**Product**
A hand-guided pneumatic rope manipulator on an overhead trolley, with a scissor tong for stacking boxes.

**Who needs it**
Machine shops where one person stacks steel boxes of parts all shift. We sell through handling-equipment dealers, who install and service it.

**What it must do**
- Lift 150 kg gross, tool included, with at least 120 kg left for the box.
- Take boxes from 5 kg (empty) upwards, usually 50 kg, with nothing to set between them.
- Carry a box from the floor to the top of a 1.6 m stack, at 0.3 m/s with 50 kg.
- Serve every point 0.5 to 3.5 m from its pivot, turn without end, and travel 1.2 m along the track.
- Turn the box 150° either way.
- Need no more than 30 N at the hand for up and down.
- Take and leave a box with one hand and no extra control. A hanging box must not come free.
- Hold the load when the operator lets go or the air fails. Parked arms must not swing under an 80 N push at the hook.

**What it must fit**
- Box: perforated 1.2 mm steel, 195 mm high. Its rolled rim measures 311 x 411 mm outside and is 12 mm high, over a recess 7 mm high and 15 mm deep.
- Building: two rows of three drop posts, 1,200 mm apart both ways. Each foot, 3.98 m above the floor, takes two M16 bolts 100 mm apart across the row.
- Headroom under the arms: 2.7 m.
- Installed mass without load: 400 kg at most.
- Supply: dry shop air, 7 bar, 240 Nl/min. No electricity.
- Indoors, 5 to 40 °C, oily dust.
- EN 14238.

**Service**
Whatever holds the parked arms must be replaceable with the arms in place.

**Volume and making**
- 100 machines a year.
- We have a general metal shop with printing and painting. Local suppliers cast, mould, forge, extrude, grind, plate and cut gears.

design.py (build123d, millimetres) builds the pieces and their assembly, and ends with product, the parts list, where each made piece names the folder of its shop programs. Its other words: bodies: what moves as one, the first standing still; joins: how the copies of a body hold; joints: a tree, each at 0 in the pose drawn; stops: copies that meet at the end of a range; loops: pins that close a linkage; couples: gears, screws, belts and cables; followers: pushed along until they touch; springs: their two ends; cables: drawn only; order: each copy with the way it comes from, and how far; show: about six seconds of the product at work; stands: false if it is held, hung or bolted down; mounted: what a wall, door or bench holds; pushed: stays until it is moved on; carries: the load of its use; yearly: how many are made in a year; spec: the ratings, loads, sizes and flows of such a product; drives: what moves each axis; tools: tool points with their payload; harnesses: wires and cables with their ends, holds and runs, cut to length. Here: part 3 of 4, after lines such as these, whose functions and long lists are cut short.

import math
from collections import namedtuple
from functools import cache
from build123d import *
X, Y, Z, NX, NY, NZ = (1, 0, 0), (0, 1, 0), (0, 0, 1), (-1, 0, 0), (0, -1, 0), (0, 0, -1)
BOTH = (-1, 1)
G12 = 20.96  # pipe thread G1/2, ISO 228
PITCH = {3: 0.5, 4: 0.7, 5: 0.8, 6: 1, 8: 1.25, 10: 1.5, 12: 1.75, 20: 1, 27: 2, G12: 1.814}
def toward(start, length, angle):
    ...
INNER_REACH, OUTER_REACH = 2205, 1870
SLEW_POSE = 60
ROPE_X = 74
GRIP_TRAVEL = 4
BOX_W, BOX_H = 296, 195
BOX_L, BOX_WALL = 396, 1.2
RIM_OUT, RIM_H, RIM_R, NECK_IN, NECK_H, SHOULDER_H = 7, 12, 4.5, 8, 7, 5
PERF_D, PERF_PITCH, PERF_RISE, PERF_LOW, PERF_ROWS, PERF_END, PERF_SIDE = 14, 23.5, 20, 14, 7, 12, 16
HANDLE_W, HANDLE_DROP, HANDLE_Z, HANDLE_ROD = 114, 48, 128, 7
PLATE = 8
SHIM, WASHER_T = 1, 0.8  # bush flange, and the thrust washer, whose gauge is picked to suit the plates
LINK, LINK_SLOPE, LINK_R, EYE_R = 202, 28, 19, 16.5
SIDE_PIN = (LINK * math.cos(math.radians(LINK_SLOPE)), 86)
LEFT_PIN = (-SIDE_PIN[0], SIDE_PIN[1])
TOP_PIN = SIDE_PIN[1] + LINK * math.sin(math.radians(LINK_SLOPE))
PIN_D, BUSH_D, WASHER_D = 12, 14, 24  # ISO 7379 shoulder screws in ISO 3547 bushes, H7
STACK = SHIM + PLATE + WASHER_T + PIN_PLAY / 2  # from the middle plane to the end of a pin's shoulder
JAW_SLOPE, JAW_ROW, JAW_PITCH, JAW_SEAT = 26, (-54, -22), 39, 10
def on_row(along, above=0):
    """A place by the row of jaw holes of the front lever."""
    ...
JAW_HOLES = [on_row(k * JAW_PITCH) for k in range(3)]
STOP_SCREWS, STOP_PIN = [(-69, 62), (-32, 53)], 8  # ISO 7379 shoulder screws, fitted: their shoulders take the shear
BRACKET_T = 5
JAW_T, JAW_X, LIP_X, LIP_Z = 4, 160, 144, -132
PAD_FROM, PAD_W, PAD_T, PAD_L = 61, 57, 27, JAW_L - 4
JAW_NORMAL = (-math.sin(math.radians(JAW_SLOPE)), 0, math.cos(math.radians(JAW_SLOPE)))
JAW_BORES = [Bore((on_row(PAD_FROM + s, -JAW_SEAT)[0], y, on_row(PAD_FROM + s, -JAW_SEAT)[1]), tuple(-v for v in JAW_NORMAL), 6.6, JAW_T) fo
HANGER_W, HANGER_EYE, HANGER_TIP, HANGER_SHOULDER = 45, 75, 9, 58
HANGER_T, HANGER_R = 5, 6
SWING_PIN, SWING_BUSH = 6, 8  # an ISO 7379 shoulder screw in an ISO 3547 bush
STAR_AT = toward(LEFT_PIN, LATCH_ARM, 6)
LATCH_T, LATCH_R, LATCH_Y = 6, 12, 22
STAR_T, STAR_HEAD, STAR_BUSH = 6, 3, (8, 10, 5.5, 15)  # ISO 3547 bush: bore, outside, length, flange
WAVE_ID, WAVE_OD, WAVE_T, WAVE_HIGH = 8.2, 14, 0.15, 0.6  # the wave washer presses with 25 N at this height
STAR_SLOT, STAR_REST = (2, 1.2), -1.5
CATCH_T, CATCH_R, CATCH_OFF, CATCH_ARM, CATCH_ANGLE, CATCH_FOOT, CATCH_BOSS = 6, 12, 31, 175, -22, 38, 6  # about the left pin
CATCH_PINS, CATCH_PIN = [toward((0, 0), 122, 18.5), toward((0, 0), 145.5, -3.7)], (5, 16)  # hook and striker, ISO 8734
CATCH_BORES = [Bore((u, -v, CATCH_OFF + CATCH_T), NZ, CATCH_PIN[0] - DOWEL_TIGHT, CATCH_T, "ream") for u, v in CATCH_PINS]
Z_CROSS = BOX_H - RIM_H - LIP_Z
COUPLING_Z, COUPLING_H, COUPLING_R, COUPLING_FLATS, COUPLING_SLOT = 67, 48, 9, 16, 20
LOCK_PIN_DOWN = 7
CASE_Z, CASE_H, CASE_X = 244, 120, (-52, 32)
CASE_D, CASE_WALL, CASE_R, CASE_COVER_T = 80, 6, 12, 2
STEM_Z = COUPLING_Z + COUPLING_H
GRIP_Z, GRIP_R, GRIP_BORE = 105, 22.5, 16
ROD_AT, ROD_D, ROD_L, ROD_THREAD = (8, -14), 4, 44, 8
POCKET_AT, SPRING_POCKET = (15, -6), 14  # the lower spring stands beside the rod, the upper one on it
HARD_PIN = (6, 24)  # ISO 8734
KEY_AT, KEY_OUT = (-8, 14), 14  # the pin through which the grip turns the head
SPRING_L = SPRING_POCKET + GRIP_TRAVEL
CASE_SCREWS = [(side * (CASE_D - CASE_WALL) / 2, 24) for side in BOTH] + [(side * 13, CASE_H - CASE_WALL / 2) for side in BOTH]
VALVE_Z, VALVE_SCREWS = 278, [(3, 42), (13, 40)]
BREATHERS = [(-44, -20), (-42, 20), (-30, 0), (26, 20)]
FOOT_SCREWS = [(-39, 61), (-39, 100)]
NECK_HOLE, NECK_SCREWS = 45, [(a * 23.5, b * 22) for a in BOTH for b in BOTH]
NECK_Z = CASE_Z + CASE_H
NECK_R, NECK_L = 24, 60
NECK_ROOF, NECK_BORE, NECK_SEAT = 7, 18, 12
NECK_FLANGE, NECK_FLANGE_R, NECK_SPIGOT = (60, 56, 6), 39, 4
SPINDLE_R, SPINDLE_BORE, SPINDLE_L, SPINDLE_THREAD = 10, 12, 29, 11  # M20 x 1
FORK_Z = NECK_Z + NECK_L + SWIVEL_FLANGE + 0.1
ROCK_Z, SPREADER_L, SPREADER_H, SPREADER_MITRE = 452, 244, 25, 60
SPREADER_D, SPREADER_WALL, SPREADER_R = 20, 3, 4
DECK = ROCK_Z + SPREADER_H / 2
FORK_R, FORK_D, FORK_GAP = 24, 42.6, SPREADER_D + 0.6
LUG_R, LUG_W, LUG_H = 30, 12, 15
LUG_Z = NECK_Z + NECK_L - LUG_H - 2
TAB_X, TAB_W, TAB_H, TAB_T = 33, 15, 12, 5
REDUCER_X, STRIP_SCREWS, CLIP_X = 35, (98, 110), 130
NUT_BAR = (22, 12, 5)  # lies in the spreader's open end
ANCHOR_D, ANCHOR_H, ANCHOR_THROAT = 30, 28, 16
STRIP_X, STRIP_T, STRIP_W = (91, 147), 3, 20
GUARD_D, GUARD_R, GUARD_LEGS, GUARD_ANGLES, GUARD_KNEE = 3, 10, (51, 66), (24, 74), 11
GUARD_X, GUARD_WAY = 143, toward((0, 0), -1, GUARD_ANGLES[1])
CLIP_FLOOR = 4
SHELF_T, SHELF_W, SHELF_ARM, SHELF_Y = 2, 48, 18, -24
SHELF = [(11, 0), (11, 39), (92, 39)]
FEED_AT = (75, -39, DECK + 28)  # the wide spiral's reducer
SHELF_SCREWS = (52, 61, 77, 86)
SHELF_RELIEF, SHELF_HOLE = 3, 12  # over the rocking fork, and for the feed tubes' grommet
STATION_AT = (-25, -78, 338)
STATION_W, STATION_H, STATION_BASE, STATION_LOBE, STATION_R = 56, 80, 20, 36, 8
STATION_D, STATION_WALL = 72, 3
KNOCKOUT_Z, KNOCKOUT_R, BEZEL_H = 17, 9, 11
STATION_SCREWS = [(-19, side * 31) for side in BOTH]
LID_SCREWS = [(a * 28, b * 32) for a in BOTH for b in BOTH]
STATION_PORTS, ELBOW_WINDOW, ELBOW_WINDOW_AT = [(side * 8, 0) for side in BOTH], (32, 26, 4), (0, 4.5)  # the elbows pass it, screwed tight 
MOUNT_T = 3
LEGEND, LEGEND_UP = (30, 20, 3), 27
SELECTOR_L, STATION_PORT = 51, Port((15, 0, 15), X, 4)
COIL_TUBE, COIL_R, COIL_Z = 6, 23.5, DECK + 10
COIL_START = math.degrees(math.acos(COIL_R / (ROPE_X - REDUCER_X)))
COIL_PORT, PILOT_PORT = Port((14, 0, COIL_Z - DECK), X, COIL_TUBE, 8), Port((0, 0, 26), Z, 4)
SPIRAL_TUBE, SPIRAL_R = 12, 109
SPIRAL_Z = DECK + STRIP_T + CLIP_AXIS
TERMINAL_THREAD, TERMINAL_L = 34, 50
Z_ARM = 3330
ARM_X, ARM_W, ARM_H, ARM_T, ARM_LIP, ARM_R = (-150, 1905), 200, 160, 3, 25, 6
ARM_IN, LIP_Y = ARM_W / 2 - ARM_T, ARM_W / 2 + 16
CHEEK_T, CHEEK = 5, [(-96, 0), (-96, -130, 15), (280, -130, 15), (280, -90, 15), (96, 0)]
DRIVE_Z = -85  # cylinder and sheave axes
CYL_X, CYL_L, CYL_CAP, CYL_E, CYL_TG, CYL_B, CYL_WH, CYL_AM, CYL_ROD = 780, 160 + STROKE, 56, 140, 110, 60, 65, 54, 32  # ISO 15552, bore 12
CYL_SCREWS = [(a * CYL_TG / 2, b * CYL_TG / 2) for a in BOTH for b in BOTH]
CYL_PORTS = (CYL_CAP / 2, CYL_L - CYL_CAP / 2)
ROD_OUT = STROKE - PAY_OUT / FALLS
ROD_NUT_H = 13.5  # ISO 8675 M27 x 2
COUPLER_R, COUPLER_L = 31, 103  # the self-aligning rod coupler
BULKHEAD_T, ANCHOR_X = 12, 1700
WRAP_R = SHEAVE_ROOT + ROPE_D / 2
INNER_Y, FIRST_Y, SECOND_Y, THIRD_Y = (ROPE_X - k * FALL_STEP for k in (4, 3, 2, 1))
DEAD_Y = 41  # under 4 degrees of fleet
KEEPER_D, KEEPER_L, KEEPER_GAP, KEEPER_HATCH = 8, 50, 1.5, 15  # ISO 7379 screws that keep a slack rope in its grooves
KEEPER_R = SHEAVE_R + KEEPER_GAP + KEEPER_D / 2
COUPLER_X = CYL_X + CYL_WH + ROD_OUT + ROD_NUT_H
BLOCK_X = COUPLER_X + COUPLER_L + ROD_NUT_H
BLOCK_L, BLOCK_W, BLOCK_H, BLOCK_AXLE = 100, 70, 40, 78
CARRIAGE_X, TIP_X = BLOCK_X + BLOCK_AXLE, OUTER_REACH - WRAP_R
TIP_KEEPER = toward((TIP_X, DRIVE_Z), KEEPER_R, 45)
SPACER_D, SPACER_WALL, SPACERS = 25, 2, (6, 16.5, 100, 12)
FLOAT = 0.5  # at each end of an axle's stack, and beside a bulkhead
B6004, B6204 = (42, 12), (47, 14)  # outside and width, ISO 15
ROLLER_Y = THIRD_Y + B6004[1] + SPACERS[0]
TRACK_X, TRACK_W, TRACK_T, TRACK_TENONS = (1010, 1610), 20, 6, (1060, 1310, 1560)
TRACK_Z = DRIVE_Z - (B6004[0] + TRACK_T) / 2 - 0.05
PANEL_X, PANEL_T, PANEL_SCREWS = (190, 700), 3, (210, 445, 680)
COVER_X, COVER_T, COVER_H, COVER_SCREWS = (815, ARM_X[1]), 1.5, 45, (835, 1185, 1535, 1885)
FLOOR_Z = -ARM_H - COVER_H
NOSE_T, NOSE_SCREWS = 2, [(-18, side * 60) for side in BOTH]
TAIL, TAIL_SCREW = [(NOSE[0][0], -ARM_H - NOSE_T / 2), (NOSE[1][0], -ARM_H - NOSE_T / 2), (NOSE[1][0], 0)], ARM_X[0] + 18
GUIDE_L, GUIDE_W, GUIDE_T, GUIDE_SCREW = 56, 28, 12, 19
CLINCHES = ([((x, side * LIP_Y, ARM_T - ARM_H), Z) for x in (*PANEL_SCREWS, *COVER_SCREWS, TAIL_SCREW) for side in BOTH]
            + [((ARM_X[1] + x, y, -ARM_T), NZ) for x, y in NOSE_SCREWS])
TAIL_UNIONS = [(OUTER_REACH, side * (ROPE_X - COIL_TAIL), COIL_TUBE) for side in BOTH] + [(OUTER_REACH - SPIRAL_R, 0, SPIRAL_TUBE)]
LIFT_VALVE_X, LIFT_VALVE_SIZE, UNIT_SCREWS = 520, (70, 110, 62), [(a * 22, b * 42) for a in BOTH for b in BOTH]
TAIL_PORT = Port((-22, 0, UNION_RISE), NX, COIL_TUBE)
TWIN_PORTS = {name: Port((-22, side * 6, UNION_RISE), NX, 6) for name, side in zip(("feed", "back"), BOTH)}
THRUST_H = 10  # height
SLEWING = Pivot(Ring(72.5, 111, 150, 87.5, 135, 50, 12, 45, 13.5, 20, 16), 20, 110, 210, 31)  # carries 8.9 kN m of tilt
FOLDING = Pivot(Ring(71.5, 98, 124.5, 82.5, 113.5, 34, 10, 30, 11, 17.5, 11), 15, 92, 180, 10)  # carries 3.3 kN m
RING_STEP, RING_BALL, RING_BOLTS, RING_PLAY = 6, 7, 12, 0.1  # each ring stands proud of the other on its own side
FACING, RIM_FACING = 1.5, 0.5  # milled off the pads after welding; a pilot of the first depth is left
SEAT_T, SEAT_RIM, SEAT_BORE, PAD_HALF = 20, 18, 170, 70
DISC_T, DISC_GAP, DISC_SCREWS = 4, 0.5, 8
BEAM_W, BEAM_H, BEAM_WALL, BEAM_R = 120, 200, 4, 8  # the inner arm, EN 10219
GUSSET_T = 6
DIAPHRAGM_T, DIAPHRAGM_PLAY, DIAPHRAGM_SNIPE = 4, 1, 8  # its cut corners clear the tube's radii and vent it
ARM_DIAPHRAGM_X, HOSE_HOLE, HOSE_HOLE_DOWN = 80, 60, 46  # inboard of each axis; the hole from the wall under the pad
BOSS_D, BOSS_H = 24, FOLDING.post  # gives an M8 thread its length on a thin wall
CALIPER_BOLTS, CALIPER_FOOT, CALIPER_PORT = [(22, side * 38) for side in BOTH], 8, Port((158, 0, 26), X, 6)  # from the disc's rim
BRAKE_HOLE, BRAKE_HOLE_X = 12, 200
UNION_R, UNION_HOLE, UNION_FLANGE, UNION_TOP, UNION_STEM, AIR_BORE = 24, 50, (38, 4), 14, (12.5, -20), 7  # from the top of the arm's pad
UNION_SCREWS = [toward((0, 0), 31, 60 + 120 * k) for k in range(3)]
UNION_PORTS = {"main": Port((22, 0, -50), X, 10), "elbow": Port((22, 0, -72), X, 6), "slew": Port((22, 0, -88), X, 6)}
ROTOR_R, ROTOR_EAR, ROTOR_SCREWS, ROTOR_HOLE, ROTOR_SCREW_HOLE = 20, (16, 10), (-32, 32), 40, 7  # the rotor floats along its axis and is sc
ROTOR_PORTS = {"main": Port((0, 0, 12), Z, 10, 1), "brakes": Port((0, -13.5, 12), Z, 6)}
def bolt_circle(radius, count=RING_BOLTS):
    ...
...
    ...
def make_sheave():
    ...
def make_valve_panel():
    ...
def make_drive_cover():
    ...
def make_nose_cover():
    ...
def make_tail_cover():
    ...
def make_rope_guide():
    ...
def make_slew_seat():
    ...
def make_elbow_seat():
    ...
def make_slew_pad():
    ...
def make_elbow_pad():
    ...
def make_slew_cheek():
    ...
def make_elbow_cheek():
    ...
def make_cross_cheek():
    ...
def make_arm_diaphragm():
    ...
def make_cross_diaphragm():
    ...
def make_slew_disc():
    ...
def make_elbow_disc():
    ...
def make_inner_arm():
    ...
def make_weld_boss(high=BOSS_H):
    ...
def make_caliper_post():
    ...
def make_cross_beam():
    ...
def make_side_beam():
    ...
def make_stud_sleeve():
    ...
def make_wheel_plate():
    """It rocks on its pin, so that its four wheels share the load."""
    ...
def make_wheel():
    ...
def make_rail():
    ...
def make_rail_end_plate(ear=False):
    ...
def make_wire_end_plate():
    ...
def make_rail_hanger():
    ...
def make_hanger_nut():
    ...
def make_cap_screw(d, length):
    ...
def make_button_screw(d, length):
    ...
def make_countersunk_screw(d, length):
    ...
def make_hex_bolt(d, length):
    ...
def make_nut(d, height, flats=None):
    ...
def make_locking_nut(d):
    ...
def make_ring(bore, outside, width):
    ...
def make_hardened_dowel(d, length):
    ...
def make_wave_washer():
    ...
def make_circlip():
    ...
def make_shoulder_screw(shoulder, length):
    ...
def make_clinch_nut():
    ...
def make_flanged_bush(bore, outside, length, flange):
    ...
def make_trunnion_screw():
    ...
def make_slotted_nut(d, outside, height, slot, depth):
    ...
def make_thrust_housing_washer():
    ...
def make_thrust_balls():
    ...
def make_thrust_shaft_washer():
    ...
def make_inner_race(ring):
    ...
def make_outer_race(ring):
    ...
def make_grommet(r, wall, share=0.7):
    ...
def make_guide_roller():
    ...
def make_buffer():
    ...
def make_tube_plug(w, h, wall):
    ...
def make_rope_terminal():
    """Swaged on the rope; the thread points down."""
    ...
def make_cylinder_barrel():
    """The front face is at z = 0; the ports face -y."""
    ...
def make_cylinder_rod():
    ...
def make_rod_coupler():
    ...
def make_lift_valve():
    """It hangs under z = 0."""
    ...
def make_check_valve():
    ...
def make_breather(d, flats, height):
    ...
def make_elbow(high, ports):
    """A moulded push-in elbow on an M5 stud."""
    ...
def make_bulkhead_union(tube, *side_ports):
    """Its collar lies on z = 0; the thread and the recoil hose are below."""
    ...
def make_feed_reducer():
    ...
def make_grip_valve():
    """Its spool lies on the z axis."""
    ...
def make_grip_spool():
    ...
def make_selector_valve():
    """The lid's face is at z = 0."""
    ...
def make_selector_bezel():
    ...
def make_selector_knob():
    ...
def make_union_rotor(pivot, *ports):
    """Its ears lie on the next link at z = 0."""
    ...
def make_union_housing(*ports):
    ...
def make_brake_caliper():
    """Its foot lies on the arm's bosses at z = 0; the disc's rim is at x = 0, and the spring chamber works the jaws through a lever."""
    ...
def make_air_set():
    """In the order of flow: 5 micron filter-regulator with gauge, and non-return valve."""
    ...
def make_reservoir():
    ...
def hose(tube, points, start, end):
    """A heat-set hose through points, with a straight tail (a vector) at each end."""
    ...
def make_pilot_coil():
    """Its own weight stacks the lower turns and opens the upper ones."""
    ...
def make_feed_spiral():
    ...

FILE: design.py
def make_supply_spiral():
    long = RAIL_L / 2 - RAIL_SHIFT + AIR_SET_PORTS["in"].at[0] + END_T - COVER_T
    steps = 3 * SUPPLY_TURNS
    points = [(70 + (long - 140) * k / steps, *toward((0, SUPPLY_R), SUPPLY_R, 120 * k - 90)) for k in range(1, steps)]
    return hose(10, [(30, 0, 0), *points, (long - 30, 0, 0)], (30, 0, 0), (30, 0, 0))


def make_container():
    """A perforated steel stacking box with a rolled rim and two drop handles."""
    neck = BOX_H - RIM_H - NECK_H
    levels = [(0, 0), (neck - SHOULDER_H, 0), (neck, NECK_IN), (BOX_H - 2, NECK_IN)]
    ends = [Plane((0, side * BOX_L / 2, 0), (-side, 0, 0), (0, side, 0)) for side in BOTH]
    rows = [PERF_LOW + k * PERF_RISE for k in range(PERF_ROWS)]
    with BuildPart() as box:
        for wall, mode in ((0, Mode.ADD), (BOX_WALL, Mode.SUBTRACT)):
            for k, (z, inset) in enumerate(levels):
                with BuildSketch(Plane.XY.offset(z + wall * (1, -0.5, -0.5, 1)[k])):
                    RectangleRounded(BOX_W - 2 * (inset + wall), BOX_L - 2 * (inset + wall), 6 - wall)
            loft(ruled=True, mode=mode)
        with BuildLine() as round_top:
            FilletPolyline(*[(a * BOX_W / 2 - a, b * BOX_L / 2 - b, BOX_H - RIM_H / 2) for a, b in ((1, -1), (1, 1), (-1, 1), (-1, -1))], radius=11, close=True)
        with BuildSketch(Plane(round_top.wire() @ 0, Z, round_top.wire() % 0)):
            RectangleRounded(RIM_H, 2 * RIM_OUT + 3, RIM_R)
        sweep(path=round_top.wire())
        with BuildSketch(*ends):  # pressed beads
            with Locations((0, 88)):
                RectangleRounded(246, 136, 6)
                RectangleRounded(240, 130, 4, mode=Mode.SUBTRACT)
            with Locations(*[(side * x, z) for side in BOTH for x, z in ((82, 44), (70, 64), (62, 84))]):
                SlotOverall(36, 3)
        extrude(amount=1.5)
        with BuildSketch(Plane.XZ):
            with Locations(*[(x, z) for z in rows for k in range(PERF_END) if abs(x := (k - PERF_END / 2 + 0.5) * PERF_PITCH) > 70 or z < 100]):
                Circle(PERF_D / 2)
        extrude(amount=BOX_L, both=True, mode=Mode.SUBTRACT)
        with BuildSketch(Plane.YZ):
            with Locations((0, sum(rows) / PERF_ROWS)), GridLocations(PERF_PITCH, PERF_RISE, PERF_SIDE, PERF_ROWS):
                Circle(PERF_D / 2)
        extrude(amount=BOX_W, both=True, mode=Mode.SUBTRACT)
        for end in ends:
            with BuildSketch(end):
                with Locations((0, HANDLE_Z + 3)):
                    RectangleRounded(148, 60, 6)
            extrude(amount=2.5)
            with Locations(end.location * Pos(0, HANDLE_Z, 6.5) * Rot(0, 90, 0)):
                Cylinder(5.5, HANDLE_W + 9)
            with BuildSketch(end):
                with Locations(*[(side * (HANDLE_W / 2 - 3), HANDLE_Z + 15) for side in BOTH]):
                    SlotOverall(24, 7, rotation=90)
            extrude(amount=8)
            with BuildLine(end.offset(6.5)) as bail:
                FilletPolyline(*[(a * HANDLE_W / 2, HANDLE_Z - b * HANDLE_DROP) for a, b in ((-1, 0), (-1, 1), (1, 1), (1, 0))], radius=34)
            with BuildSketch(Plane(Wire(bail.line.edges()) @ 0, z_dir=Wire(bail.line.edges()) % 0)):
                Circle(HANDLE_ROD / 2)
            sweep(path=Wire(bail.line.edges()))
    return box.part


# ================================================================ frames
HALF_TURN = Rot(0, 0, 180)
PAIR = (Location(), HALF_TURN)
TONG, HEAD = Pos(0, 0, Z_CROSS), Pos(0, 0, Z_TOP)
STATION = HEAD * facing(STATION_AT, X, Y)
THRUST_SEAT = HEAD * facing((0, 0, NECK_Z + NECK_L - NECK_ROOF), NZ)
GRIP_VALVE = HEAD * Pos(*ROD_AT, VALVE_Z)
STATION_ELBOWS = [STATION * facing((*p, STATION_W - SELECTOR_L), NZ, Y) for p in STATION_PORTS]
COIL_ELBOWS = [turn * HEAD * Pos(-REDUCER_X, 0, DECK) * Rot(0, 0, 90 + COIL_START) for turn in PAIR]

CATCH_FRAME = TONG * facing((LEFT_PIN[0], SHIM + PLATE, LEFT_PIN[1]), Y, X) * Rot(0, 0, -CATCH_ANGLE)
OUTER = Pos(0, OUTER_REACH, Z_ARM) * Rot(0, 0, -90)
LIFT_VALVE = OUTER * Pos(LIFT_VALVE_X, 0, -ARM_H - PANEL_T)
CHECK, CAP_PORT = (OUTER * Pos(CYL_X - down, 0, DRIVE_Z - CYL_E / 2) for down in CYL_PORTS)
TAILS = [OUTER * Pos(x, y, FLOOR_Z + COVER_T) for x, y, _ in TAIL_UNIONS]
SLEW_AT = toward((0, OUTER_REACH), -INNER_REACH, SLEW_POSE)
INNER = Pos(*SLEW_AT, Z_ARM + headroom(FOLDING) + BEAM_H / 2) * Rot(0, 0, SLEW_POSE)
SLEW, ELBOW = INNER * Pos(0, 0, BEAM_H / 2), INNER * facing((INNER_REACH, 0, -BEAM_H / 2), NZ, NX)
PIVOTS = [(SLEW, SLEWING), (ELBOW, FOLDING)]
RINGS = [frame * Pos(0, 0, pivot.plate - FACING) for frame, pivot in PIVOTS]
SEATS = [facing((frame * Pos(0, 0, headroom(pivot))).position, way, NY) for (frame, pivot), way in zip(PIVOTS, (NZ, Z))]
DISCS = [seat * Pos(0, 0, SEAT_T - RIM_FACING) for seat in SEATS]
UNIONS = [frame * Pos(0, 0, pivot.plate) for frame, pivot in PIVOTS]
ROTORS = [seat * Rot(180, 0, 0) for seat in SEATS]
CALIPERS = [frame * Pos(pivot.disc, 0, pivot.post) for frame, pivot in PIVOTS]
BRAKE_GROMMETS = [frame * Pos(pivot.disc + BRAKE_HOLE_X, 0, 0) for frame, pivot in PIVOTS]
ARM_DIAPHRAGMS = [frame * facing((ARM_DIAPHRAGM_X, 0, -BEAM_WALL), X, NY) for frame, _ in PIVOTS]
TROLLEY = Pos(SEATS[0].position) * Pos(0, 0, FRAME_H)
AIR_SET, TANK = TROLLEY * Pos(0, SUPPLY_Y, BOSS_H), TROLLEY * Pos(0, TANK_Y, BOSS_H)
GUIDE_ROLLERS = [TROLLEY * Pos(end * GUIDE_ROLLER_X, -GAUGE / 2, SIDE_TOP) for end in BOTH]
RAILS = [TROLLEY * Pos(RAIL_SHIFT, side * GAUGE / 2, RAIL_Z) for side in BOTH]
RAIL_ENDS = (-RAIL_L / 2 - END_T, RAIL_L / 2)
BUFFERS = [rail * facing((end * RAIL_L / 2, 0, WHEEL_Z - RAIL_Z), (-end, 0, 0)) for rail in RAILS for end in BOTH]
INLET = TROLLEY * facing((RAIL_SHIFT + RAIL_ENDS[0], SUPPLY_Y, SUPPLY_Z), NX)
WIRE_ENDS = [TROLLEY * facing((RAIL_SHIFT + end * RAIL_L / 2, SUPPLY_Y, WIRE_Z), (-end, 0, 0)) for end in BOTH]
HANGINGS = [rail * Pos(x, 0, RAIL_H) for rail in RAILS for x in HANGERS]
BOGIES = [TROLLEY * Pos(a * WHEELBASE / 2, b * GAUGE / 2, BOGIE_Z) for b in BOTH for a in BOTH]
WHEEL_AXLES = [bogie * Pos(end * WHEEL_PITCH / 2, 0, WHEEL_Z - BOGIE_Z) for bogie in BOGIES for end in BOTH]
CARRIAGE, TIP = OUTER * Pos(CARRIAGE_X, 0, DRIVE_Z), OUTER * Pos(TIP_X, 0, DRIVE_Z)
DEAD_ENDS = [OUTER * facing((ANCHOR_X, side * DEAD_Y, DRIVE_Z - WRAP_R), NX) for side in BOTH]
LIVE_ENDS = [HEAD * Pos(side * ROPE_X, 0, ROCK_Z + ANCHOR_THROAT + TERMINAL_THREAD) for side in BOTH]
TONG_PINS = [LEFT_PIN, SIDE_PIN, (0, 0), (0, TOP_PIN)]
STAR_Y = LATCH_Y + LATCH_T
GUARD_AT = (GUARD_X + GUARD_KNEE * GUARD_WAY[0], 0, DECK + STRIP_T + GUARD_KNEE * GUARD_WAY[1])


def layer(back, at=(0, 0), angle=0):
    """A plate of the tong, with its back face at this y."""
    return TONG * facing((at[0], back, at[1]), NY, X) * Rot(0, 0, angle)


def across(at, y, way):
    return TONG * facing((at[0], y, at[1]), way, X)


def both_sides(frames, *offsets):
    """Places on an axle, in pairs, facing outward."""
    return [frame * facing((0, side * y, 0), (0, side, 0)) for frame in frames for y in offsets for side in BOTH]


def on_drive_axis(x):
    return OUTER * facing((x, 0, DRIVE_Z), X, Y)


def ring_screws(frame, ring):
    """Places of a slewing ring's screws: the inner race's, then the outer one's."""
    return [frame * Pos(*p, ring.high - RING_STEP - ring.sunk) for p in bolt_circle(ring.inner)] + [frame * facing((*p, RING_STEP + ring.sunk), NZ) for p in bolt_circle(ring.outer)]


def on_webs(frame, width, thick):
    """Places of two plates on the outside of a beam's webs."""
    return [frame * facing((0, y, 0), NY, X) for y in (-width / 2, width / 2 + thick)]


LOAD_WHEELS = both_sides(WHEEL_AXLES, WHEEL_Y)
WHEELS = LOAD_WHEELS + both_sides(BOGIES, KICK_Y)
SHEAVES = both_sides([CARRIAGE], FIRST_Y, THIRD_Y) + both_sides([TIP], SECOND_Y, ROPE_X)
ROLLERS = both_sides([CARRIAGE], ROLLER_Y)
KEEPERS = both_sides([CARRIAGE * Pos(-KEEPER_R, 0, 0)], BLOCK_W / 2) + [OUTER * facing((TIP_KEEPER[0], side * ARM_IN, TIP_KEEPER[1]), (0, -side, 0)) for side in BOTH]

if __name__ == "__main__":
    def at_each(places, piece):
        return [place * piece for place in places]

    pad_x, pad_z = on_row(PAD_FROM, -JAW_SEAT - JAW_T)
    jaw_bolts = [((side * x, z), -side * (SHIM + PLATE / 2)) for side in (1, -1) for x, z in JAW_HOLES[1:]]
    jaw_grip = PLATE / 2 + BRACKET_T
    wheel_bearings, sheave_bearings = at_each(WHEELS, Pos(0, 0, -B6204[1] / 2)), at_each(SHEAVES + ROLLERS, Pos(0, 0, -B6004[1] / 2))

    assembly = Compound(children=[
        *at_each(RAILS, make_rail()),  # Rail
        *at_each([h * Pos(0, 0, -TEE_LIP - TEE_NUT[2] / 2) for h in HANGINGS], make_hanger_nut()),  # Hanger nut
        *at_each(HANGINGS, make_rail_hanger()),  # Rail hanger
        *at_each([h * Pos(side * HANGER_BOLT, 0, HANGER_PLATE[2]) for h in HANGINGS for side in BOTH], make_countersunk_screw(12, 40)),  # Hanger bolt
        *at_each([RAILS[0] * facing((x, 0, 0), X, Y) for x in RAIL_ENDS], make_rail_end_plate()),  # Rail end plate
        *at_each([RAILS[1] * facing((x, 0, 0), X, Y) for x in RAIL_ENDS], make_wire_end_plate()),  # Wire end plate
        *at_each([rail * facing((end * (RAIL_L / 2 + END_T), *p), (end, 0, 0)) for rail in RAILS for end in BOTH for p in RAIL_SCREWS], make_cap_screw(6, 25)),  # End plate screw
        *at_each(BUFFERS, make_buffer()),  # Buffer
        *at_each([buffer * facing((0, 0, -END_T), NZ) for buffer in BUFFERS], make_locking_nut(BUFFER_STUD)),  # Buffer nut
        *at_each(WIRE_ENDS + DEAD_ENDS + LIVE_ENDS, make_rope_terminal()),  # Rope terminal
        *at_each([end * facing((0, 0, -t), NZ) for ends, t in ((WIRE_ENDS, END_T), (DEAD_ENDS, BULKHEAD_T)) for end in ends], make_locking_nut(10)),  # Terminal nut
        INLET * make_bulkhead_union(10),  # Supply union-1
        INLET * facing((0, 0, -END_T), NZ) * make_nut(18, 4, 22),  # Supply union nut-1
        Pos((INLET * Pos(0, 0, -8 - COVER_T)).position) * make_supply_spiral(),  # Supply spiral-1

        TROLLEY * Pos(0, 0, -FRAME_H / 2) * make_cross_beam(),  # Cross beam-1
        *at_each([TROLLEY * facing((0, side * CROSS_DIAPHRAGM_Y + DIAPHRAGM_T / 2, CROSS_WALL - FRAME_H), NY, X) for side in BOTH], make_cross_diaphragm()),  # Cross diaphragm
        *at_each([TROLLEY * Pos(0, side * GAUGE / 2, -FRAME_H / 2) for side in BOTH], make_side_beam()),  # Side beam
        *at_each([TROLLEY * facing((end * SIDE_L / 2, side * GAUGE / 2, -FRAME_H / 2), (end, 0, 0), Y) for side in BOTH for end in BOTH], make_tube_plug(SIDE_W, SIDE_H, SIDE_WALL)),  # Tube plug
        *at_each(on_webs(SEATS[0], CROSS_W, GUSSET_T), make_cross_cheek()),  # Cross cheek
        *at_each([bogie * facing((0, BOGIE_T / 2, 0), NY, X) for bogie in BOGIES], make_wheel_plate()),  # Wheel plate
        *at_each([bogie * Rot(90, 0, 0) for bogie in BOGIES], make_bogie_pin()),  # Bogie pin
        *at_each(both_sides(BOGIES, (SIDE_W + SPACERS[3]) / 2), make_pin_spacer()),  # Pin spacer
        *at_each([place * Rot(90, 0, 0) for place in WHEEL_AXLES], make_wheel_axle()),  # Wheel axle
        *at_each(both_sides(WHEEL_AXLES, (BOGIE_T + SPACERS[1]) / 2) + both_sides([TIP], ARM_IN - FLOAT - SPACERS[1] / 2), make_side_spacer()),  # Side spacer
        *at_each(WHEELS, make_wheel()),  # Wheel
        *at_each(wheel_bearings, make_ring(20, 28.6, B6204[1])),  # Wheel bearing inner
        *at_each(wheel_bearings, make_ring(29.2, *B6204)),  # Wheel bearing outer
        *at_each(both_sides(WHEEL_AXLES, WHEEL_SPAN / 2) + both_sides(BOGIES, PIN_SPAN / 2) + both_sides([CARRIAGE], CARRIAGE_SPAN / 2) + both_sides([TIP], TIP_SPAN / 2), make_circlip()),  # Circlip
        *at_each(GUIDE_ROLLERS, make_guide_roller()),  # Guide roller
        *at_each([roller * facing((0, 0, -SIDE_WALL), NZ) for roller in GUIDE_ROLLERS], make_stud_sleeve()),  # Stud sleeve
        *at_each([roller * facing((0, 0, -SIDE_WALL - STUD_SLEEVE_L), NZ) for roller in GUIDE_ROLLERS], make_nut(10, 8.4)),  # Stud nut
        *at_each([TROLLEY * Pos(*p) for p in DECK_BOLTS] + [CALIPERS[1] * facing((*p, -BOSS_H)) for p in CALIPER_BOLTS], make_weld_boss()),  # Weld boss
        TROLLEY * make_grommet(CROSS_HOLE / 2, CROSS_WALL),  # Deck grommet-1
        AIR_SET * make_air_set(),  # Air set-1
        TANK * make_reservoir(),  # Reservoir-1
        *at_each([TROLLEY * Pos(*p, BOSS_H + 4) for p in DECK_BOLTS], make_hex_bolt(8, 12)),  # Deck bolt

        SEATS[0] * make_slew_seat(),  # Slew seat-1
        SLEW * make_slew_pad(),  # Slew pad-1
        *at_each(on_webs(SLEW, BEAM_W, GUSSET_T), make_slew_cheek()),  # Slew cheek
        RINGS[0] * make_inner_race(SLEWING.ring),  # Slew ring inner-1
        RINGS[0] * make_outer_race(SLEWING.ring),  # Slew ring outer-1
        *at_each(ring_screws(RINGS[0], SLEWING.ring), make_cap_screw(SLEWING.ring.screw, SLEWING.ring.length)),  # Slew ring screw
        *at_each([DISCS[0] * turn for turn in PAIR], make_slew_disc()),  # Slew disc
        SEATS[1] * make_elbow_seat(),  # Elbow seat-1
        ELBOW * make_elbow_pad(),  # Elbow pad-1
        *at_each(on_webs(ELBOW, BEAM_W, GUSSET_T), make_elbow_cheek()),  # Elbow cheek
        RINGS[1] * make_inner_race(FOLDING.ring),  # Elbow ring inner-1
        RINGS[1] * make_outer_race(FOLDING.ring),  # Elbow ring outer-1
        *at_each(ring_screws(RINGS[1], FOLDING.ring), make_cap_screw(FOLDING.ring.screw, FOLDING.ring.length)),  # Elbow ring screw
        *at_each([DISCS[1] * turn for turn in PAIR], make_elbow_disc()),  # Elbow disc
        *at_each([disc * Pos(*p, DISC_T) for disc, (_, pivot) in zip(DISCS, PIVOTS) for p in disc_screws(pivot)], make_cap_screw(6, 12)),  # Disc screw
        ROTORS[0] * make_union_rotor(SLEWING, ROTOR_PORTS["main"]),  # Union rotor-1
        UNIONS[0] * make_union_housing(UNION_PORTS["main"]),  # Union housing-1
        ROTORS[1] * make_union_rotor(FOLDING, *ROTOR_PORTS.values()),  # Twin union rotor-1
        UNIONS[1] * make_union_housing(*UNION_PORTS.values()),  # Twin union housing-1
        *at_each([union * Pos(*p, UNION_FLANGE[1]) for union in UNIONS for p in UNION_SCREWS], make_cap_screw(6, 12)),  # Union screw
        *at_each([rotor * Pos(x, 0, wall) for rotor, wall in zip(ROTORS, (CROSS_WALL, ARM_T)) for x in ROTOR_SCREWS], make_cap_screw(6, 12)),  # Rotor screw
        *at_each([CALIPERS[0] * Pos(*p, -SLEWING.post) for p in CALIPER_BOLTS], make_caliper_post()),  # Caliper post
        *at_each(CALIPERS, make_brake_caliper()),  # Brake caliper
        *at_each([caliper * Pos(*p, CALIPER_FOOT) for caliper in CALIPERS for p in CALIPER_BOLTS], make_hex_bolt(8, 16)),  # Caliper bolt
        INNER * make_inner_arm(),  # Inner arm-1
        *at_each(ARM_DIAPHRAGMS, make_arm_diaphragm()),  # Arm diaphragm
        *at_each([place * facing((0, HOSE_HOLE_DOWN, 0), NZ) for place in ARM_DIAPHRAGMS], make_grommet(HOSE_HOLE / 2, DIAPHRAGM_T, 50 / HOSE_HOLE)),  # Diaphragm grommet
        *at_each([frame * facing((-pivot.tail, 0, -BEAM_H / 2), NX, Y) for frame, pivot in PIVOTS], make_tube_plug(BEAM_W, BEAM_H, BEAM_WALL)),  # Arm plug
        *at_each(BRAKE_GROMMETS, make_grommet(BRAKE_HOLE / 2, BEAM_WALL, 0.5)),  # Arm grommet

        OUTER * Rot(0, 0, -90) * make_outer_arm(),  # Outer arm-1
        *at_each([OUTER * facing(*place) for place in CLINCHES], make_clinch_nut()),  # Clinch nut
        *at_each(on_webs(OUTER, ARM_W, CHEEK_T), make_arm_cheek()),  # Arm cheek
        on_drive_axis(CYL_X) * make_cylinder_bulkhead(),  # Cylinder bulkhead-1
        on_drive_axis(ANCHOR_X) * make_anchor_bulkhead(),  # Anchor bulkhead-1
        *at_each([OUTER * facing((0, side * ARM_IN, TRACK_Z - side * TRACK_T / 2), (0, 0, side), X) for side in BOTH], make_carriage_track()),  # Carriage track
        on_drive_axis(CYL_X) * make_cylinder_barrel(),  # Cylinder barrel-1
        on_drive_axis(CYL_X + ROD_OUT) * make_cylinder_rod(),  # Cylinder rod-1
        *at_each([on_drive_axis(CYL_X + BULKHEAD_T) * Pos(*p) for p in CYL_SCREWS], make_hex_bolt(12, 30)),  # Cylinder bolt
        *at_each([on_drive_axis(x - ROD_NUT_H) for x in (COUPLER_X, BLOCK_X)], make_nut(27, ROD_NUT_H)),  # Rod nut
        on_drive_axis(COUPLER_X) * make_rod_coupler(),  # Rod coupler-1
        OUTER * Pos(BLOCK_X, 0, DRIVE_Z) * make_carriage_block(),  # Carriage block-1
        CARRIAGE * Rot(90, 0, 0) * make_carriage_axle(),  # Carriage axle-1
        TIP * Rot(90, 0, 0) * make_tip_axle(),  # Tip axle-1
        TIP * Rot(90, 0, 0) * make_middle_spacer(),  # Middle spacer-1
        *at_each(both_sides([CARRIAGE], INNER_Y, SECOND_Y, ROPE_X) + both_sides([TIP], THIRD_Y), make_short_spacer()),  # Short spacer
        *at_each(SHEAVES, make_sheave()),  # Sheave
        *at_each(sheave_bearings, make_ring(20, 27, B6004[1])),  # Sheave bearing inner
        *at_each(sheave_bearings, make_ring(27.6, *B6004)),  # Sheave bearing outer
        *at_each(KEEPERS, make_shoulder_screw(KEEPER_D, KEEPER_L)),  # Rope keeper
        *at_each([keeper * facing((0, 0, -ARM_T), NZ) for keeper in KEEPERS[2:]], make_locking_nut(6)),  # Keeper nut
        CHECK * make_check_valve(),  # Check valve-1
        CAP_PORT * facing((0, 0, 0), NZ) * make_breather(G12, 24, 36),  # Cylinder breather-1
        OUTER * Pos(0, 0, -ARM_H - PANEL_T) * make_valve_panel(),  # Valve panel-1
        LIFT_VALVE * make_lift_valve(),  # Lift valve-1
        *at_each([LIFT_VALVE * Pos(*p, PANEL_T) for p in UNIT_SCREWS], make_button_screw(5, 10)),  # Unit screw
        *at_each([OUTER * facing((x, side * LIP_Y, -ARM_H - t), NZ) for xs, t in ((PANEL_SCREWS, PANEL_T), (COVER_SCREWS, COVER_T)) for x in xs for side in BOTH], make_button_screw(6, 10)),  # Panel screw
        OUTER * facing((0, 0, FLOOR_Z), NZ, Y) * make_drive_cover(),  # Drive cover-1
        OUTER * Pos(ARM_X[1], 0, 0) * make_nose_cover(),  # Nose cover-1
        OUTER * Pos(ARM_X[0], 0, 0) * HALF_TURN * make_tail_cover(),  # Tail cover-1
        *at_each([OUTER * Pos(ARM_X[1] + x, y, NOSE_T) for x, y in NOSE_SCREWS] + [OUTER * facing((TAIL_SCREW, side * LIP_Y, -ARM_H - NOSE_T), NZ) for side in BOTH], make_button_screw(6, 10)),  # End cover screw
        *at_each([OUTER * Pos(OUTER_REACH, side * ROPE_X, FLOOR_Z - GUIDE_T) for side in BOTH], make_rope_guide()),  # Rope guide
        *at_each([OUTER * Pos(OUTER_REACH + way * GUIDE_SCREW, side * ROPE_X, FLOOR_Z + COVER_T) for side in BOTH for way in BOTH], make_button_screw(5, 12)),  # Guide screw
        *at_each(TAILS[:2], make_bulkhead_union(COIL_TUBE, TAIL_PORT)),  # Coil union
        *at_each([tail * facing((0, 0, -COVER_T), NZ) for tail in TAILS[:2]], make_nut(14, 4, 17)),  # Coil union nut
        TAILS[2] * make_bulkhead_union(SPIRAL_TUBE, *TWIN_PORTS.values()),  # Feed union-1
        TAILS[2] * facing((0, 0, -COVER_T), NZ) * make_nut(20, 4, 24),  # Feed union nut-1

        *at_each([turn * HEAD * Pos(-ROPE_X, 0, COIL_Z) for turn in PAIR], make_pilot_coil()),  # Pilot coil
        HEAD * Pos(0, 0, SPIRAL_Z) * make_feed_spiral(),  # Feed spiral-1
        HEAD * Pos(0, 0, ROCK_Z) * make_spreader(),  # Spreader-1
        HEAD * facing((-TAB_X, TAB_T / 2, ROCK_Z - SPREADER_H / 2), NY, X) * make_stop_tab(),  # Stop tab-1
        HEAD * Pos(0, 0, DECK) * make_grommet(SPINDLE_BORE / 2, SPREADER_WALL, 0.8),  # Grommet-1
        HEAD * facing((0, 0, DECK - SPREADER_H), NZ) * make_grommet(SPINDLE_BORE / 2, SPREADER_WALL, 10 / SPINDLE_BORE),  # Snap bush-1
        HEAD * Pos(0, SHELF_Y, DECK) * make_hose_bracket(),  # Hose bracket-1
        HEAD * facing((SHELF[0][0] + SHELF_T / 2, *FEED_AT[1:]), X) * make_grommet(SHELF_HOLE / 2, SHELF_T),  # Bracket grommet-1
        HEAD * Pos(*FEED_AT) * make_feed_reducer(),  # Feed reducer-1
        *at_each([HEAD * Pos(x, FEED_AT[1], DECK + SHELF[1][1] + SHELF_T / 2) for x in SHELF_SCREWS], make_button_screw(4, 8)),  # Reducer screw
        *at_each(COIL_ELBOWS, make_elbow(COIL_PORT.at[2], [COIL_PORT, PILOT_PORT])),  # Coil elbow
        *at_each([turn * HEAD * Pos(0, 0, DECK) for turn in PAIR], make_clip_strip()),  # Clip strip
        *at_each([turn * HEAD * Pos(x, 0, DECK + STRIP_T) for turn in PAIR for x in STRIP_SCREWS], make_button_screw(5, 12)),  # Strip screw
        *at_each([turn * HEAD * Pos(sum(STRIP_SCREWS) / 2, 0, DECK - SPREADER_WALL - NUT_BAR[2] / 2) for turn in PAIR], make_nut_bar()),  # Nut bar
        *at_each([turn * HEAD * Pos(*GUARD_AT) for turn in PAIR], make_hose_guard()),  # Hose guard
        *at_each([turn * HEAD * Pos(CLIP_X, 0, DECK + STRIP_T) for turn in PAIR], make_hose_clip()),  # Hose clip
        *at_each([turn * HEAD * Pos(CLIP_X, 0, DECK + STRIP_T + CLIP_FLOOR) for turn in PAIR], make_button_screw(4, 12)),  # Clip screw
        *at_each([turn * HEAD * facing((CLIP_X, 0, DECK), NZ) for turn in PAIR], make_locking_nut(4)),  # Clip nut
        *at_each([HEAD * Pos(side * ROPE_X, 0, ROCK_Z) for side in BOTH], make_rope_fork()),  # Rope fork
        *at_each([HEAD * Pos(side * ROPE_X, 0, ROCK_Z + ANCHOR_H) for side in BOTH], make_nut(10, 5)),  # Terminal jam nut
        *at_each([HEAD * facing((side * ROPE_X, -ANCHOR_D / 2, ROCK_Z), NY) for side in BOTH], make_hex_bolt(8, 40)),  # Anchor bolt
        *at_each([HEAD * facing((side * ROPE_X, ANCHOR_D / 2, ROCK_Z), Y) for side in BOTH], make_locking_nut(8)),  # Anchor nut

        HEAD * Pos(0, 0, FORK_Z) * make_swivel_fork(),  # Swivel fork-1
        *at_each(both_sides([HEAD * Pos(0, 0, ROCK_Z)], FORK_GAP / 2 + 1), make_trunnion_screw()),  # Trunnion screw
        *at_each(both_sides([HEAD * Pos(0, 0, ROCK_Z)], FORK_D / 2), make_nut(10, 5)),  # Trunnion nut
        HEAD * Pos(0, 0, NECK_Z + NECK_L) * make_swivel_bush(),  # Swivel bush-1
        THRUST_SEAT * make_thrust_housing_washer(),  # Thrust bearing housing washer-1
        THRUST_SEAT * make_thrust_balls(),  # Thrust bearing balls-1
        THRUST_SEAT * make_thrust_shaft_washer(),  # Thrust bearing shaft washer-1
        THRUST_SEAT * Pos(0, 0, THRUST_H) * make_slotted_nut(20, 32, 9, 4, 2),  # Swivel locknut-1
        HEAD * Pos(0, 0, NECK_Z) * make_neck(),  # Neck-1
        *at_each([HEAD * Pos(*p, NECK_Z + NECK_FLANGE[2]) for p in NECK_SCREWS], make_cap_screw(5, 12)),  # Neck screw
        HEAD * Pos(0, 0, LUG_Z) * make_stop_lug(),  # Stop lug-1
        HEAD * Pos(LUG_R, 0, LUG_Z + 3) * make_hardened_dowel(*HARD_PIN),  # Stop pin-1
        HEAD * Pos(*KEY_AT, CASE_Z - KEY_OUT) * make_hardened_dowel(*HARD_PIN),  # Grip pin-1
        HEAD * Pos(0, 0, CASE_Z) * make_valve_box(),  # Valve box-1
        *at_each([HEAD * facing((x, 0, CASE_Z), X, Y) for x in (CASE_X[0] - CASE_COVER_T, CASE_X[1])], make_box_cover()),  # Box cover
        *at_each([HEAD * facing((x + side * CASE_COVER_T, y, CASE_Z + z), (side, 0, 0)) for x, side in zip(CASE_X, BOTH) for y, z in CASE_SCREWS], make_cap_screw(3, 8)),  # Box screw
        *at_each([HEAD * facing((*p, CASE_Z), NZ) for p in BREATHERS], make_breather(5, 8, 11)),  # Box breather
        GRIP_VALVE * make_grip_valve(),  # Grip valve-1
        HEAD * Pos(*ROD_AT, CASE_Z + CASE_WALL + SPRING_L) * make_grip_spool(),  # Grip spool-1
        *at_each([HEAD * facing((x, -CASE_D / 2, CASE_Z + z), NY) for x, z in VALVE_SCREWS], make_cap_screw(3, 12)),  # Valve screw
        *at_each([HEAD * Pos(*POCKET_AT, CASE_Z - SPRING_L), HEAD * Pos(*ROD_AT, CASE_Z + CASE_WALL)], make_centring_spring()),  # Centring spring
        HEAD * Pos(*ROD_AT, CASE_Z - GRIP_TRAVEL - ROD_THREAD) * make_push_rod(),  # Push rod-1
        HEAD * facing((STATION_AT[0], -CASE_D / 2, STATION_AT[2]), NY, X) * make_station_bracket(),  # Station bracket-1
        *at_each([HEAD * facing((x, -CASE_D / 2 - MOUNT_T, CASE_Z + z), NY) for x, z in FOOT_SCREWS], make_button_screw(5, 10)),  # Bracket screw
        STATION * make_station_base(),  # Station base-1
        STATION * make_station_lid(),  # Station lid-1
        *at_each([STATION * Pos(*p, STATION_WALL) for p in STATION_SCREWS], make_cap_screw(4, 16)),  # Station screw
        *at_each([STATION * facing((*p, -MOUNT_T), NZ) for p in STATION_SCREWS], make_locking_nut(4)),  # Station nut
        *at_each([STATION * Pos(*p, STATION_BASE + 5) for p in LID_SCREWS], make_button_screw(2.9, 13)),  # Lid screw
        STATION * Pos(0, LEGEND_UP, STATION_W) * make_legend_plate(),  # Legend plate-1
        STATION * Pos(0, 0, STATION_W) * make_selector_valve(),  # Selector valve-1
        STATION * Pos(0, 0, STATION_W) * make_selector_bezel(),  # Selector bezel-1
        STATION * Pos(0, 0, STATION_W + BEZEL_H) * make_selector_knob(),  # Selector knob-1
        *at_each(STATION_ELBOWS, make_elbow(STATION_PORT.at[2], [STATION_PORT])),  # Station elbow
        HEAD * Pos(0, 0, STEM_Z) * make_load_stem(),  # Load stem-1
        HEAD * Pos(0, 0, CASE_Z + CASE_WALL) * make_locking_nut(12),  # Stem nut-1
        HEAD * Pos(0, 0, GRIP_Z) * make_grip(),  # Grip-1
        HEAD * Pos(0, 0, COUPLING_Z) * make_coupling(),  # Coupling-1

        HEAD * facing((-COUPLING_R, 0, STEM_Z - LOCK_PIN_DOWN), X) * make_ring(1.8, 3, 2 * COUPLING_R),  # Lock pin-1
        HEAD * facing((0, COUPLING_FLATS / 2, HANGER_EYE), NY) * make_shoulder_screw(SWING_PIN, COUPLING_FLATS),  # Coupling bolt-1
        HEAD * facing((0, COUPLING_FLATS / 2, HANGER_EYE), Y) * make_locking_nut(5),  # Coupling nut-1
        HEAD * facing((0, -HANGER_T, HANGER_EYE), Y) * make_ring(SWING_PIN, SWING_BUSH + 0.03, 2 * HANGER_T),  # Swing bush-1

        *at_each([HEAD * facing((0, 0, 0), way, Z) for way in (NY, Y)], make_hanger_plate()),  # Hanger plate
        layer(-SHIM, (0, TOP_PIN), 180 + LINK_SLOPE) * make_latch_link(),  # Latch link-1
        HALF_TURN * layer(-SHIM, (0, TOP_PIN), 180 + LINK_SLOPE) * make_link(),  # Link-1
        layer(-SHIM) * make_front_lever(),  # Front lever-1
        HALF_TURN * layer(-SHIM) * make_rear_lever(),  # Rear lever-1
        *at_each([across(p, side * SHIM, (0, -side, 0)) for p in TONG_PINS for side in BOTH], make_flanged_bush(PIN_D, BUSH_D, SHIM + PLATE, 20)),  # Pivot bush
        *at_each([across(p, side * (SHIM + PLATE), (0, side, 0)) for p in TONG_PINS for side in BOTH], make_thrust_washer()),  # Thrust washer
        *at_each([across(p, -STACK, Y) for p in TONG_PINS[:3]], make_shoulder_screw(PIN_D, 20)),  # Pivot screw
        across(TONG_PINS[3], STACK + HANGER_T, NY) * make_shoulder_screw(PIN_D, 30),  # Top pivot screw-1
        *at_each([across(p, -STACK, NY) for p in TONG_PINS[:3]] + [across(TONG_PINS[3], STACK + HANGER_T, Y)], make_ring(10.5, 20, 2)),  # Pivot washer
        *at_each([across(p, -STACK - 2, NY) for p in TONG_PINS[:3]] + [across(TONG_PINS[3], STACK + HANGER_T + 2, Y)], make_locking_nut(10)),  # Pivot nut
        layer(SHIM) * make_stop_plate(),  # Stop plate-1
        *at_each([across(p, SHIM + PLATE, NY) for p in STOP_SCREWS], make_shoulder_screw(STOP_PIN, 2 * PLATE)),  # Stop screw
        *at_each([across(p, SHIM + PLATE, Y) for p in STOP_SCREWS], make_ring(6.4, 12, 1.6)),  # Stop washer
        *at_each([across(p, SHIM + PLATE + 1.6, Y) for p in STOP_SCREWS], make_locking_nut(6)),  # Stop nut
        TONG * facing((STAR_AT[0], LATCH_Y, STAR_AT[1]), Y, Z) * make_latch_plate(),  # Latch plate-1
        across(STAR_AT, STAR_Y, Y) * make_star_pivot(),  # Star pivot-1
        across(STAR_AT, LATCH_Y, NY) * make_nut(6, 3.2),  # Star nut-1
        across(STAR_AT, STAR_Y, Y) * make_wave_washer(),  # Star wave washer-1
        layer(STAR_Y + WAVE_HIGH + STAR_T, STAR_AT, STAR_REST) * make_latch_star(),  # Latch star-1
        across(STAR_AT, STAR_Y + WAVE_HIGH + STAR_T, Y) * make_flanged_bush(*STAR_BUSH),  # Star bush-1
        CATCH_FRAME * make_latch_catch(),  # Latch catch-1
        *at_each([CATCH_FRAME * Pos(bore.at) * Pos(0, 0, -CATCH_PIN[1]) for bore in CATCH_BORES], make_hardened_dowel(*CATCH_PIN)),  # Catch pin
        *at_each([turn * layer(back) for turn in PAIR for back in (-SHIM - PLATE, BRACKET_T - SHIM)], make_jaw_bracket()),  # Jaw bracket
        *at_each([turn * TONG for turn in PAIR], make_jaw()),  # Jaw
        *at_each([across(p, y - jaw_grip, NY) for p, y in jaw_bolts], make_cap_screw(8, 30)),  # Jaw bolt
        *at_each([across(p, y + jaw_grip, Y) for p, y in jaw_bolts], make_locking_nut(8)),  # Jaw nut
        *at_each([turn * TONG * facing((pad_x, 0, pad_z), JAW_NORMAL, Y) for turn in PAIR], make_landing_pad()),  # Landing pad
        *at_each([turn * TONG * facing(bore.at, JAW_NORMAL) for turn in PAIR for bore in JAW_BORES], make_hex_bolt(6, 16)),  # Pad bolt
        Location() * make_container(),  # Container-1
    ])


# ================================================================ product
def spot(frame, *point):
    return [round(v, 3) for v in (frame * Pos(*(point or (0, 0, 0)))).position]


def way_of(frame, vector):
    return [round(v, 5) for v in (frame * Pos(*vector)).position - frame.position]


def copies(name, first=1, last=None):
    return [f"{name}-{k}" for k in range(first, (last or first) + 1)]


def each(*names, n=1):
    """Copies 1 to n of these pieces."""
    return [copy for name in names for copy in copies(name, 1, n)]


def thread(male, d, start, end, pitch=None):
    start, end = [(0, 0, p) if isinstance(p, (int, float)) else p for p in (start, end)]
    return {"male": male, "d": d, "pitch": pitch or PITCH[d], "from": list(start), "to": list(end)}


def tapped(d, places, along, depth):
    return [thread(False, d, p, tuple(Vector(p) + Vector(along) * depth)) for p in places]


def made(material, finish, *names):
    return {name: {"folder": name.lower().replace(" ", "_"), "material": material, "finish": finish} for name in names}


def standard(size, *names):
    return {name: {"bought": size, "finish": "zinc steel"} for name in names}


def unit(name, material, finish, grams, *threads):
    return {"bought": name, "material": material, "finish": finish, "grams": grams, "threads": list(threads)}


S355, S235, CRMO, POM = "structural steel S355", "mild steel S235", "alloy steel 42CrMo4", "acetal (POM)"
COMPOSITE = "mild steel strip with sintered bronze and PTFE lining"
ORANGE, ZINC, FLAKE, BLACK, BLUE = "#d8401e paint", "zinc steel", "zinc flake steel", "black plastic", "#1a6fc9 plastic"
CYLINDER = "ISO 15552 air cylinder 125 x 500, low-friction seals, cushioned, pulls 8030 N at 7 bar"
THRUST = "thrust ball bearing 51104, 20 x 35 x 10"
SLEW_RING = "four-point slewing ring bearing 145 x 300 x 50, sealed, preloaded, tilting moment 35 kN m"
ELBOW_RING = "four-point slewing ring bearing 143 x 249 x 34, sealed, preloaded, tilting moment 12 kN m"
ROTARY_UNION = "flanged rotary air union, 2 mm of end float, one passage, 10 mm push-in, 10 bar"
TWIN_UNION = "flanged rotary air union, 2 mm of end float, two passages, 10 and 6 mm push-in, 10 bar"
GRIP_VALVE_NAME = ("5/3 push-pull pilot valve, exhaust centre, outlet pressure rising with the stroke, self-aligning M4 spool end, "
                   "on a sub-base with a through port and a supply tee, 4 mm push-in, 10 bar")
SELECTOR = "3/2 panel valve with two-position detented selector, M5 ports, 10 bar"

PIECES = {
    **made("aluminium 6063-T6", "anodised aluminium", "Rail"),
    **made("aluminium 6061-T6", "aluminium", "Rail hanger", "Rail end plate", "Wire end plate", "Carriage block"),
    **made("aluminium 5052-H32", "aluminium", "Drive cover"),
    **made("aluminium 5052-H32", ORANGE, "Valve panel", "Nose cover", "Tail cover"),
    **made(S235, ZINC, "Hanger nut", "Side spacer", "Short spacer", "Middle spacer", "Pin spacer", "Stud sleeve", "Clip strip", "Nut bar", "Hose guard", "Jaw", "Jaw bracket"),
    **made(S355, ORANGE, "Cross beam", "Cross diaphragm", "Cross cheek", "Side beam", "Slew seat", "Slew pad", "Slew cheek", "Elbow seat", "Elbow pad", "Elbow cheek", "Inner arm", "Caliper post",
           "Arm diaphragm", "Outer arm", "Arm cheek", "Cylinder bulkhead", "Anchor bulkhead", "Carriage track", "Spreader", "Stop tab", "Swivel fork", "Neck", "Stop lug", "Valve box", "Weld boss"),
    **made(S235, ORANGE, "Hose bracket", "Box cover", "Station bracket"),
    **made(S355, ZINC, "Wheel plate", "Rope fork", "Hanger plate", "Link", "Latch link", "Front lever", "Rear lever", "Stop plate", "Latch plate", "Latch catch"),
    **made("hardened shaft steel", "ground steel", "Wheel axle", "Bogie pin", "Carriage axle", "Tip axle"),
    **made(CRMO, ZINC, "Load stem", "Coupling", "Star pivot", "Latch star"),
    **made("stainless steel 304", "stainless steel", "Slew disc", "Elbow disc", "Push rod"),
    **made("stainless spring steel 301", "stainless steel", "Centring spring"),
    **made("phosphor bronze", "tin", "Thrust washer"),
    **made("phosphor bronze", "bronze", "Swivel bush"),
    **made(POM, "#e4dfd2 plastic", "Wheel", "Sheave", "Landing pad"),
    **made(POM, BLACK, "Grip", "Rope guide"),
    **made("acrylic", BLACK, "Legend plate"),
    **made("PA12", "#24242b plastic", "Station base", "Hose clip"),
    **made("PA12", "#d3d3de plastic", "Station lid"),
    # Ring screws, caliper and hanger bolts are of class 10.9, the others 8.8 or better. What has no locking nut goes in with thread locker.
    **standard("ISO4017 M12x30", "Cylinder bolt"), **standard("ISO4017 M8x12", "Deck bolt"),
    **standard("ISO4017 M8x16", "Caliper bolt"), **standard("ISO4017 M8x40", "Anchor bolt"), **standard("ISO4017 M6x16", "Pad bolt"),
    **standard("ISO4762 M12x45", "Slew ring screw"), **standard("ISO4762 M10x30", "Elbow ring screw"), **standard("ISO4762 M8x30", "Jaw bolt"),
    **standard("ISO4762 M6x25", "End plate screw"), **standard("ISO4762 M6x12", "Union screw", "Rotor screw", "Disc screw"), **standard("ISO4762 M5x12", "Neck screw"),
    **standard("ISO4762 M4x16", "Station screw"), **standard("ISO4762 M3x12", "Valve screw"), **standard("ISO4762 M3x8", "Box screw"),
    **standard("ISO7380 M6x10", "Panel screw", "End cover screw"), **standard("ISO7380 M5x10", "Unit screw", "Bracket screw"), **standard("ISO7380 M5x12", "Guide screw", "Strip screw"),
    **standard("ISO7380 M4x12", "Clip screw"), **standard("ISO7380 M4x8", "Reducer screw"),
    **standard("ISO10642 M12x40", "Hanger bolt"), **standard("TAPPING 2.9x13", "Lid screw"),
    **standard("ISO7040 M12", "Stem nut"), **standard("ISO7040 M10", "Terminal nut", "Pivot nut", "Buffer nut"), **standard("ISO7040 M8", "Anchor nut", "Jaw nut"),
    **standard("ISO7040 M6", "Stop nut", "Keeper nut"), **standard("ISO7040 M5", "Coupling nut"), **standard("ISO10511 M4", "Clip nut", "Station nut"),
    **standard("ISO4032 M10x1", "Stud nut"), **standard("CLINCH M6", "Clinch nut"), **standard("ISO4035 M10", "Terminal jam nut", "Trunnion nut"),
    **standard("ISO4035 M6", "Star nut"), **standard("ISO7089 M10", "Pivot washer"), **standard("ISO7089 M6", "Stop washer"),
    "Star wave washer": {**unit("wave spring washer 8 x 14 x 0.15, for 8 mm shaft, 25 N", "spring steel", "bright steel", 0.119), "flexible": True},
    "Catch pin": unit("hardened dowel pin 5 m6 x 16, steel, ISO 8734", "hardened steel, 60 HRC", "ground steel", 2.4),
    **{name: unit("hardened dowel pin 6 m6 x 24, steel, ISO 8734", "hardened steel, 60 HRC", "ground steel", 5.3) for name in ("Stop pin", "Grip pin")},
    **{f"{name} bearing {ring}": {"bought": size} for name, size in (("Wheel", "BEARING 6204"), ("Sheave", "BEARING 6004")) for ring in ("inner", "outer")},
    "Pivot screw": unit("shoulder screw 12 x 20, M10, ISO 7379, 12.9, zinc flake", "alloy steel 12.9", FLAKE, 40, thread(True, 10, 0, -16)),
    "Top pivot screw": unit("shoulder screw 12 x 30, M10, ISO 7379, 12.9, zinc flake", "alloy steel 12.9", FLAKE, 49, thread(True, 10, 0, -16)),
    "Stop screw": unit("shoulder screw 8 x 16, M6, ISO 7379, 12.9, zinc flake", "alloy steel 12.9", FLAKE, 13.5, thread(True, 6, 0, -11)),
    "Coupling bolt": unit("shoulder screw 6 x 16, M5, ISO 7379, 12.9, zinc flake", "alloy steel 12.9", FLAKE, 7.3, thread(True, 5, 0, -9.5)),
    "Rope keeper": unit("shoulder screw 8 x 50, M6, ISO 7379, 12.9, zinc flake", "alloy steel 12.9", FLAKE, 27, thread(True, 6, 0, -11)),
    "Trunnion screw": unit("set screw with dog point ISO 4028 M10 x 20", "alloy steel", ZINC, 9, thread(True, 10, 0, 15)),
    "Lock pin": unit("slotted spring pin ISO 8752 3 x 18", "spring steel", "blackened steel", 0.7),
    "Circlip": unit("shaft circlip DIN 471 20 x 1.2, groove 19 x 1.3", "spring steel", "blackened spring steel", 1.3),
    "Pivot bush": unit("flanged composite bush 12 x 14 x 9, flange 20", COMPOSITE, "tin-plated steel", 4),
    "Star bush": unit("flanged composite bush 8 x 10 x 5.5, flange 15", COMPOSITE, "tin-plated steel", 1.9),
    "Swing bush": unit("wrapped composite bush 6 x 8 x 10", COMPOSITE, "tin-plated steel", 1.65),
    "Swivel locknut": unit("self-locking bearing locknut KMK 4, M20 x 1", "steel", "blackened steel", 30, thread(False, 20, 0, 9)),
    "Rod nut": unit("piston rod nut ISO 8675 M27 x 2", "steel", ZINC, 90, thread(False, 27, 0, ROD_NUT_H)),
    "Rod coupler": unit("self-aligning rod coupler M27 x 2, 2 mm and 4 degrees", "steel", ZINC, 2100, thread(False, 27, 0, 42), thread(True, 27, COUPLER_L, COUPLER_L + CYL_AM)),
    **{f"{name} ring {race}": unit(ring, "bearing steel", "blackened steel", grams)
       for name, ring, races in (("Slew", SLEW_RING, (6900, 9900)), ("Elbow", ELBOW_RING, (3000, 3800))) for race, grams in zip(("inner", "outer"), races)},
    "Thrust bearing housing washer": unit(THRUST, "bearing steel 100Cr6", "ground steel", 14.4),
    "Thrust bearing balls": unit(THRUST, "bearing steel 100Cr6 balls in a pressed steel cage", "bright steel", 9.8),
    "Thrust bearing shaft washer": unit(THRUST, "bearing steel 100Cr6", "ground steel", 14.8),
    "Guide roller": unit("cam follower KR22, 22 x 36, M10 x 1", "bearing steel 100Cr6", "ground steel", 45, thread(True, 10, -11, -23, 1)),
    "Buffer": unit("rubber buffer 60 x 40, one M10 stud 28 long", "rubber NR", "black rubber", 175, thread(True, BUFFER_STUD, 0, -BUFFER_THREAD)),
    "Grommet": unit("tube grommet, hole 12, panel 3, bore 9.5", "rubber EPDM", "black rubber", 0.6),
    "Snap bush": unit("snap bush grommet, hole 12, panel 3, bore 10", "PA6", BLACK, 0.4),
    "Bracket grommet": unit("tube grommet, hole 12, panel 2, bore 8", "rubber EPDM", "black rubber", 0.5),
    "Deck grommet": unit("tube grommet, hole 40, panel 4, bore 28", "rubber EPDM", "black rubber", 5.5),
    "Arm grommet": unit("tube grommet, hole 12, panel 4, bore 6", "rubber EPDM", "black rubber", 0.9),
    "Diaphragm grommet": unit("tube grommet, hole 60, panel 4, bore 50", "rubber EPDM", "black rubber", 7.5),
    "Tube plug": unit("ribbed tube plug 150 x 50", "LDPE", BLACK, 40),
    "Arm plug": unit("ribbed tube plug 200 x 120", "LDPE", BLACK, 120),
    "Rope terminal": unit("swage stud M10 for 5 mm wire rope, 18 kN", "stainless steel", "stainless steel", 45, thread(True, 10, 0, -TERMINAL_THREAD)),
    "Cylinder barrel": unit(CYLINDER, "aluminium", "anodised aluminium", 9000, *tapped(12, [(*p, 0) for p in CYL_SCREWS], NZ, 20),
                            *tapped(G12, [(0, -CYL_E / 2, -down) for down in CYL_PORTS], Y, 14)),
    "Cylinder rod": unit(CYLINDER, "chromed steel C45", "chrome", 5400, thread(True, 27, CYL_WH, CYL_WH + CYL_AM)),
    "Check valve": unit("piloted check valve G1/2 with lowering throttle and manual release, 10 mm push-in, 10 bar", "brass", "nickel", 160, thread(True, G12, 0, 11)),
    "Cylinder breather": unit("sintered silencer G1/2 with excess-flow valve, shuts at 250 Nl/min", "brass", "brass", 80, thread(True, G12, 0, -12.5)),
    "Box breather": unit("sintered silencer M5", "brass", "nickel", 3, thread(True, 5, 0, -4.5)),
    "Lift valve": unit("3/3 air-piloted proportional valve 1/2 inch, closed centre, spring-centred, with silencer, on a sub-base with tees for supply and one pilot "
                       "and a lockable lifting throttle, set to 200 Nl/min, 10 bar", "aluminium", "grey paint", 1100, *tapped(5, [(*p, 0) for p in UNIT_SCREWS], NZ, 9)),
    "Air set": unit("air set 1/2 inch: 5 micron filter-regulator with gauge, non-return valve, 10 bar", "aluminium", "grey paint", 1100),
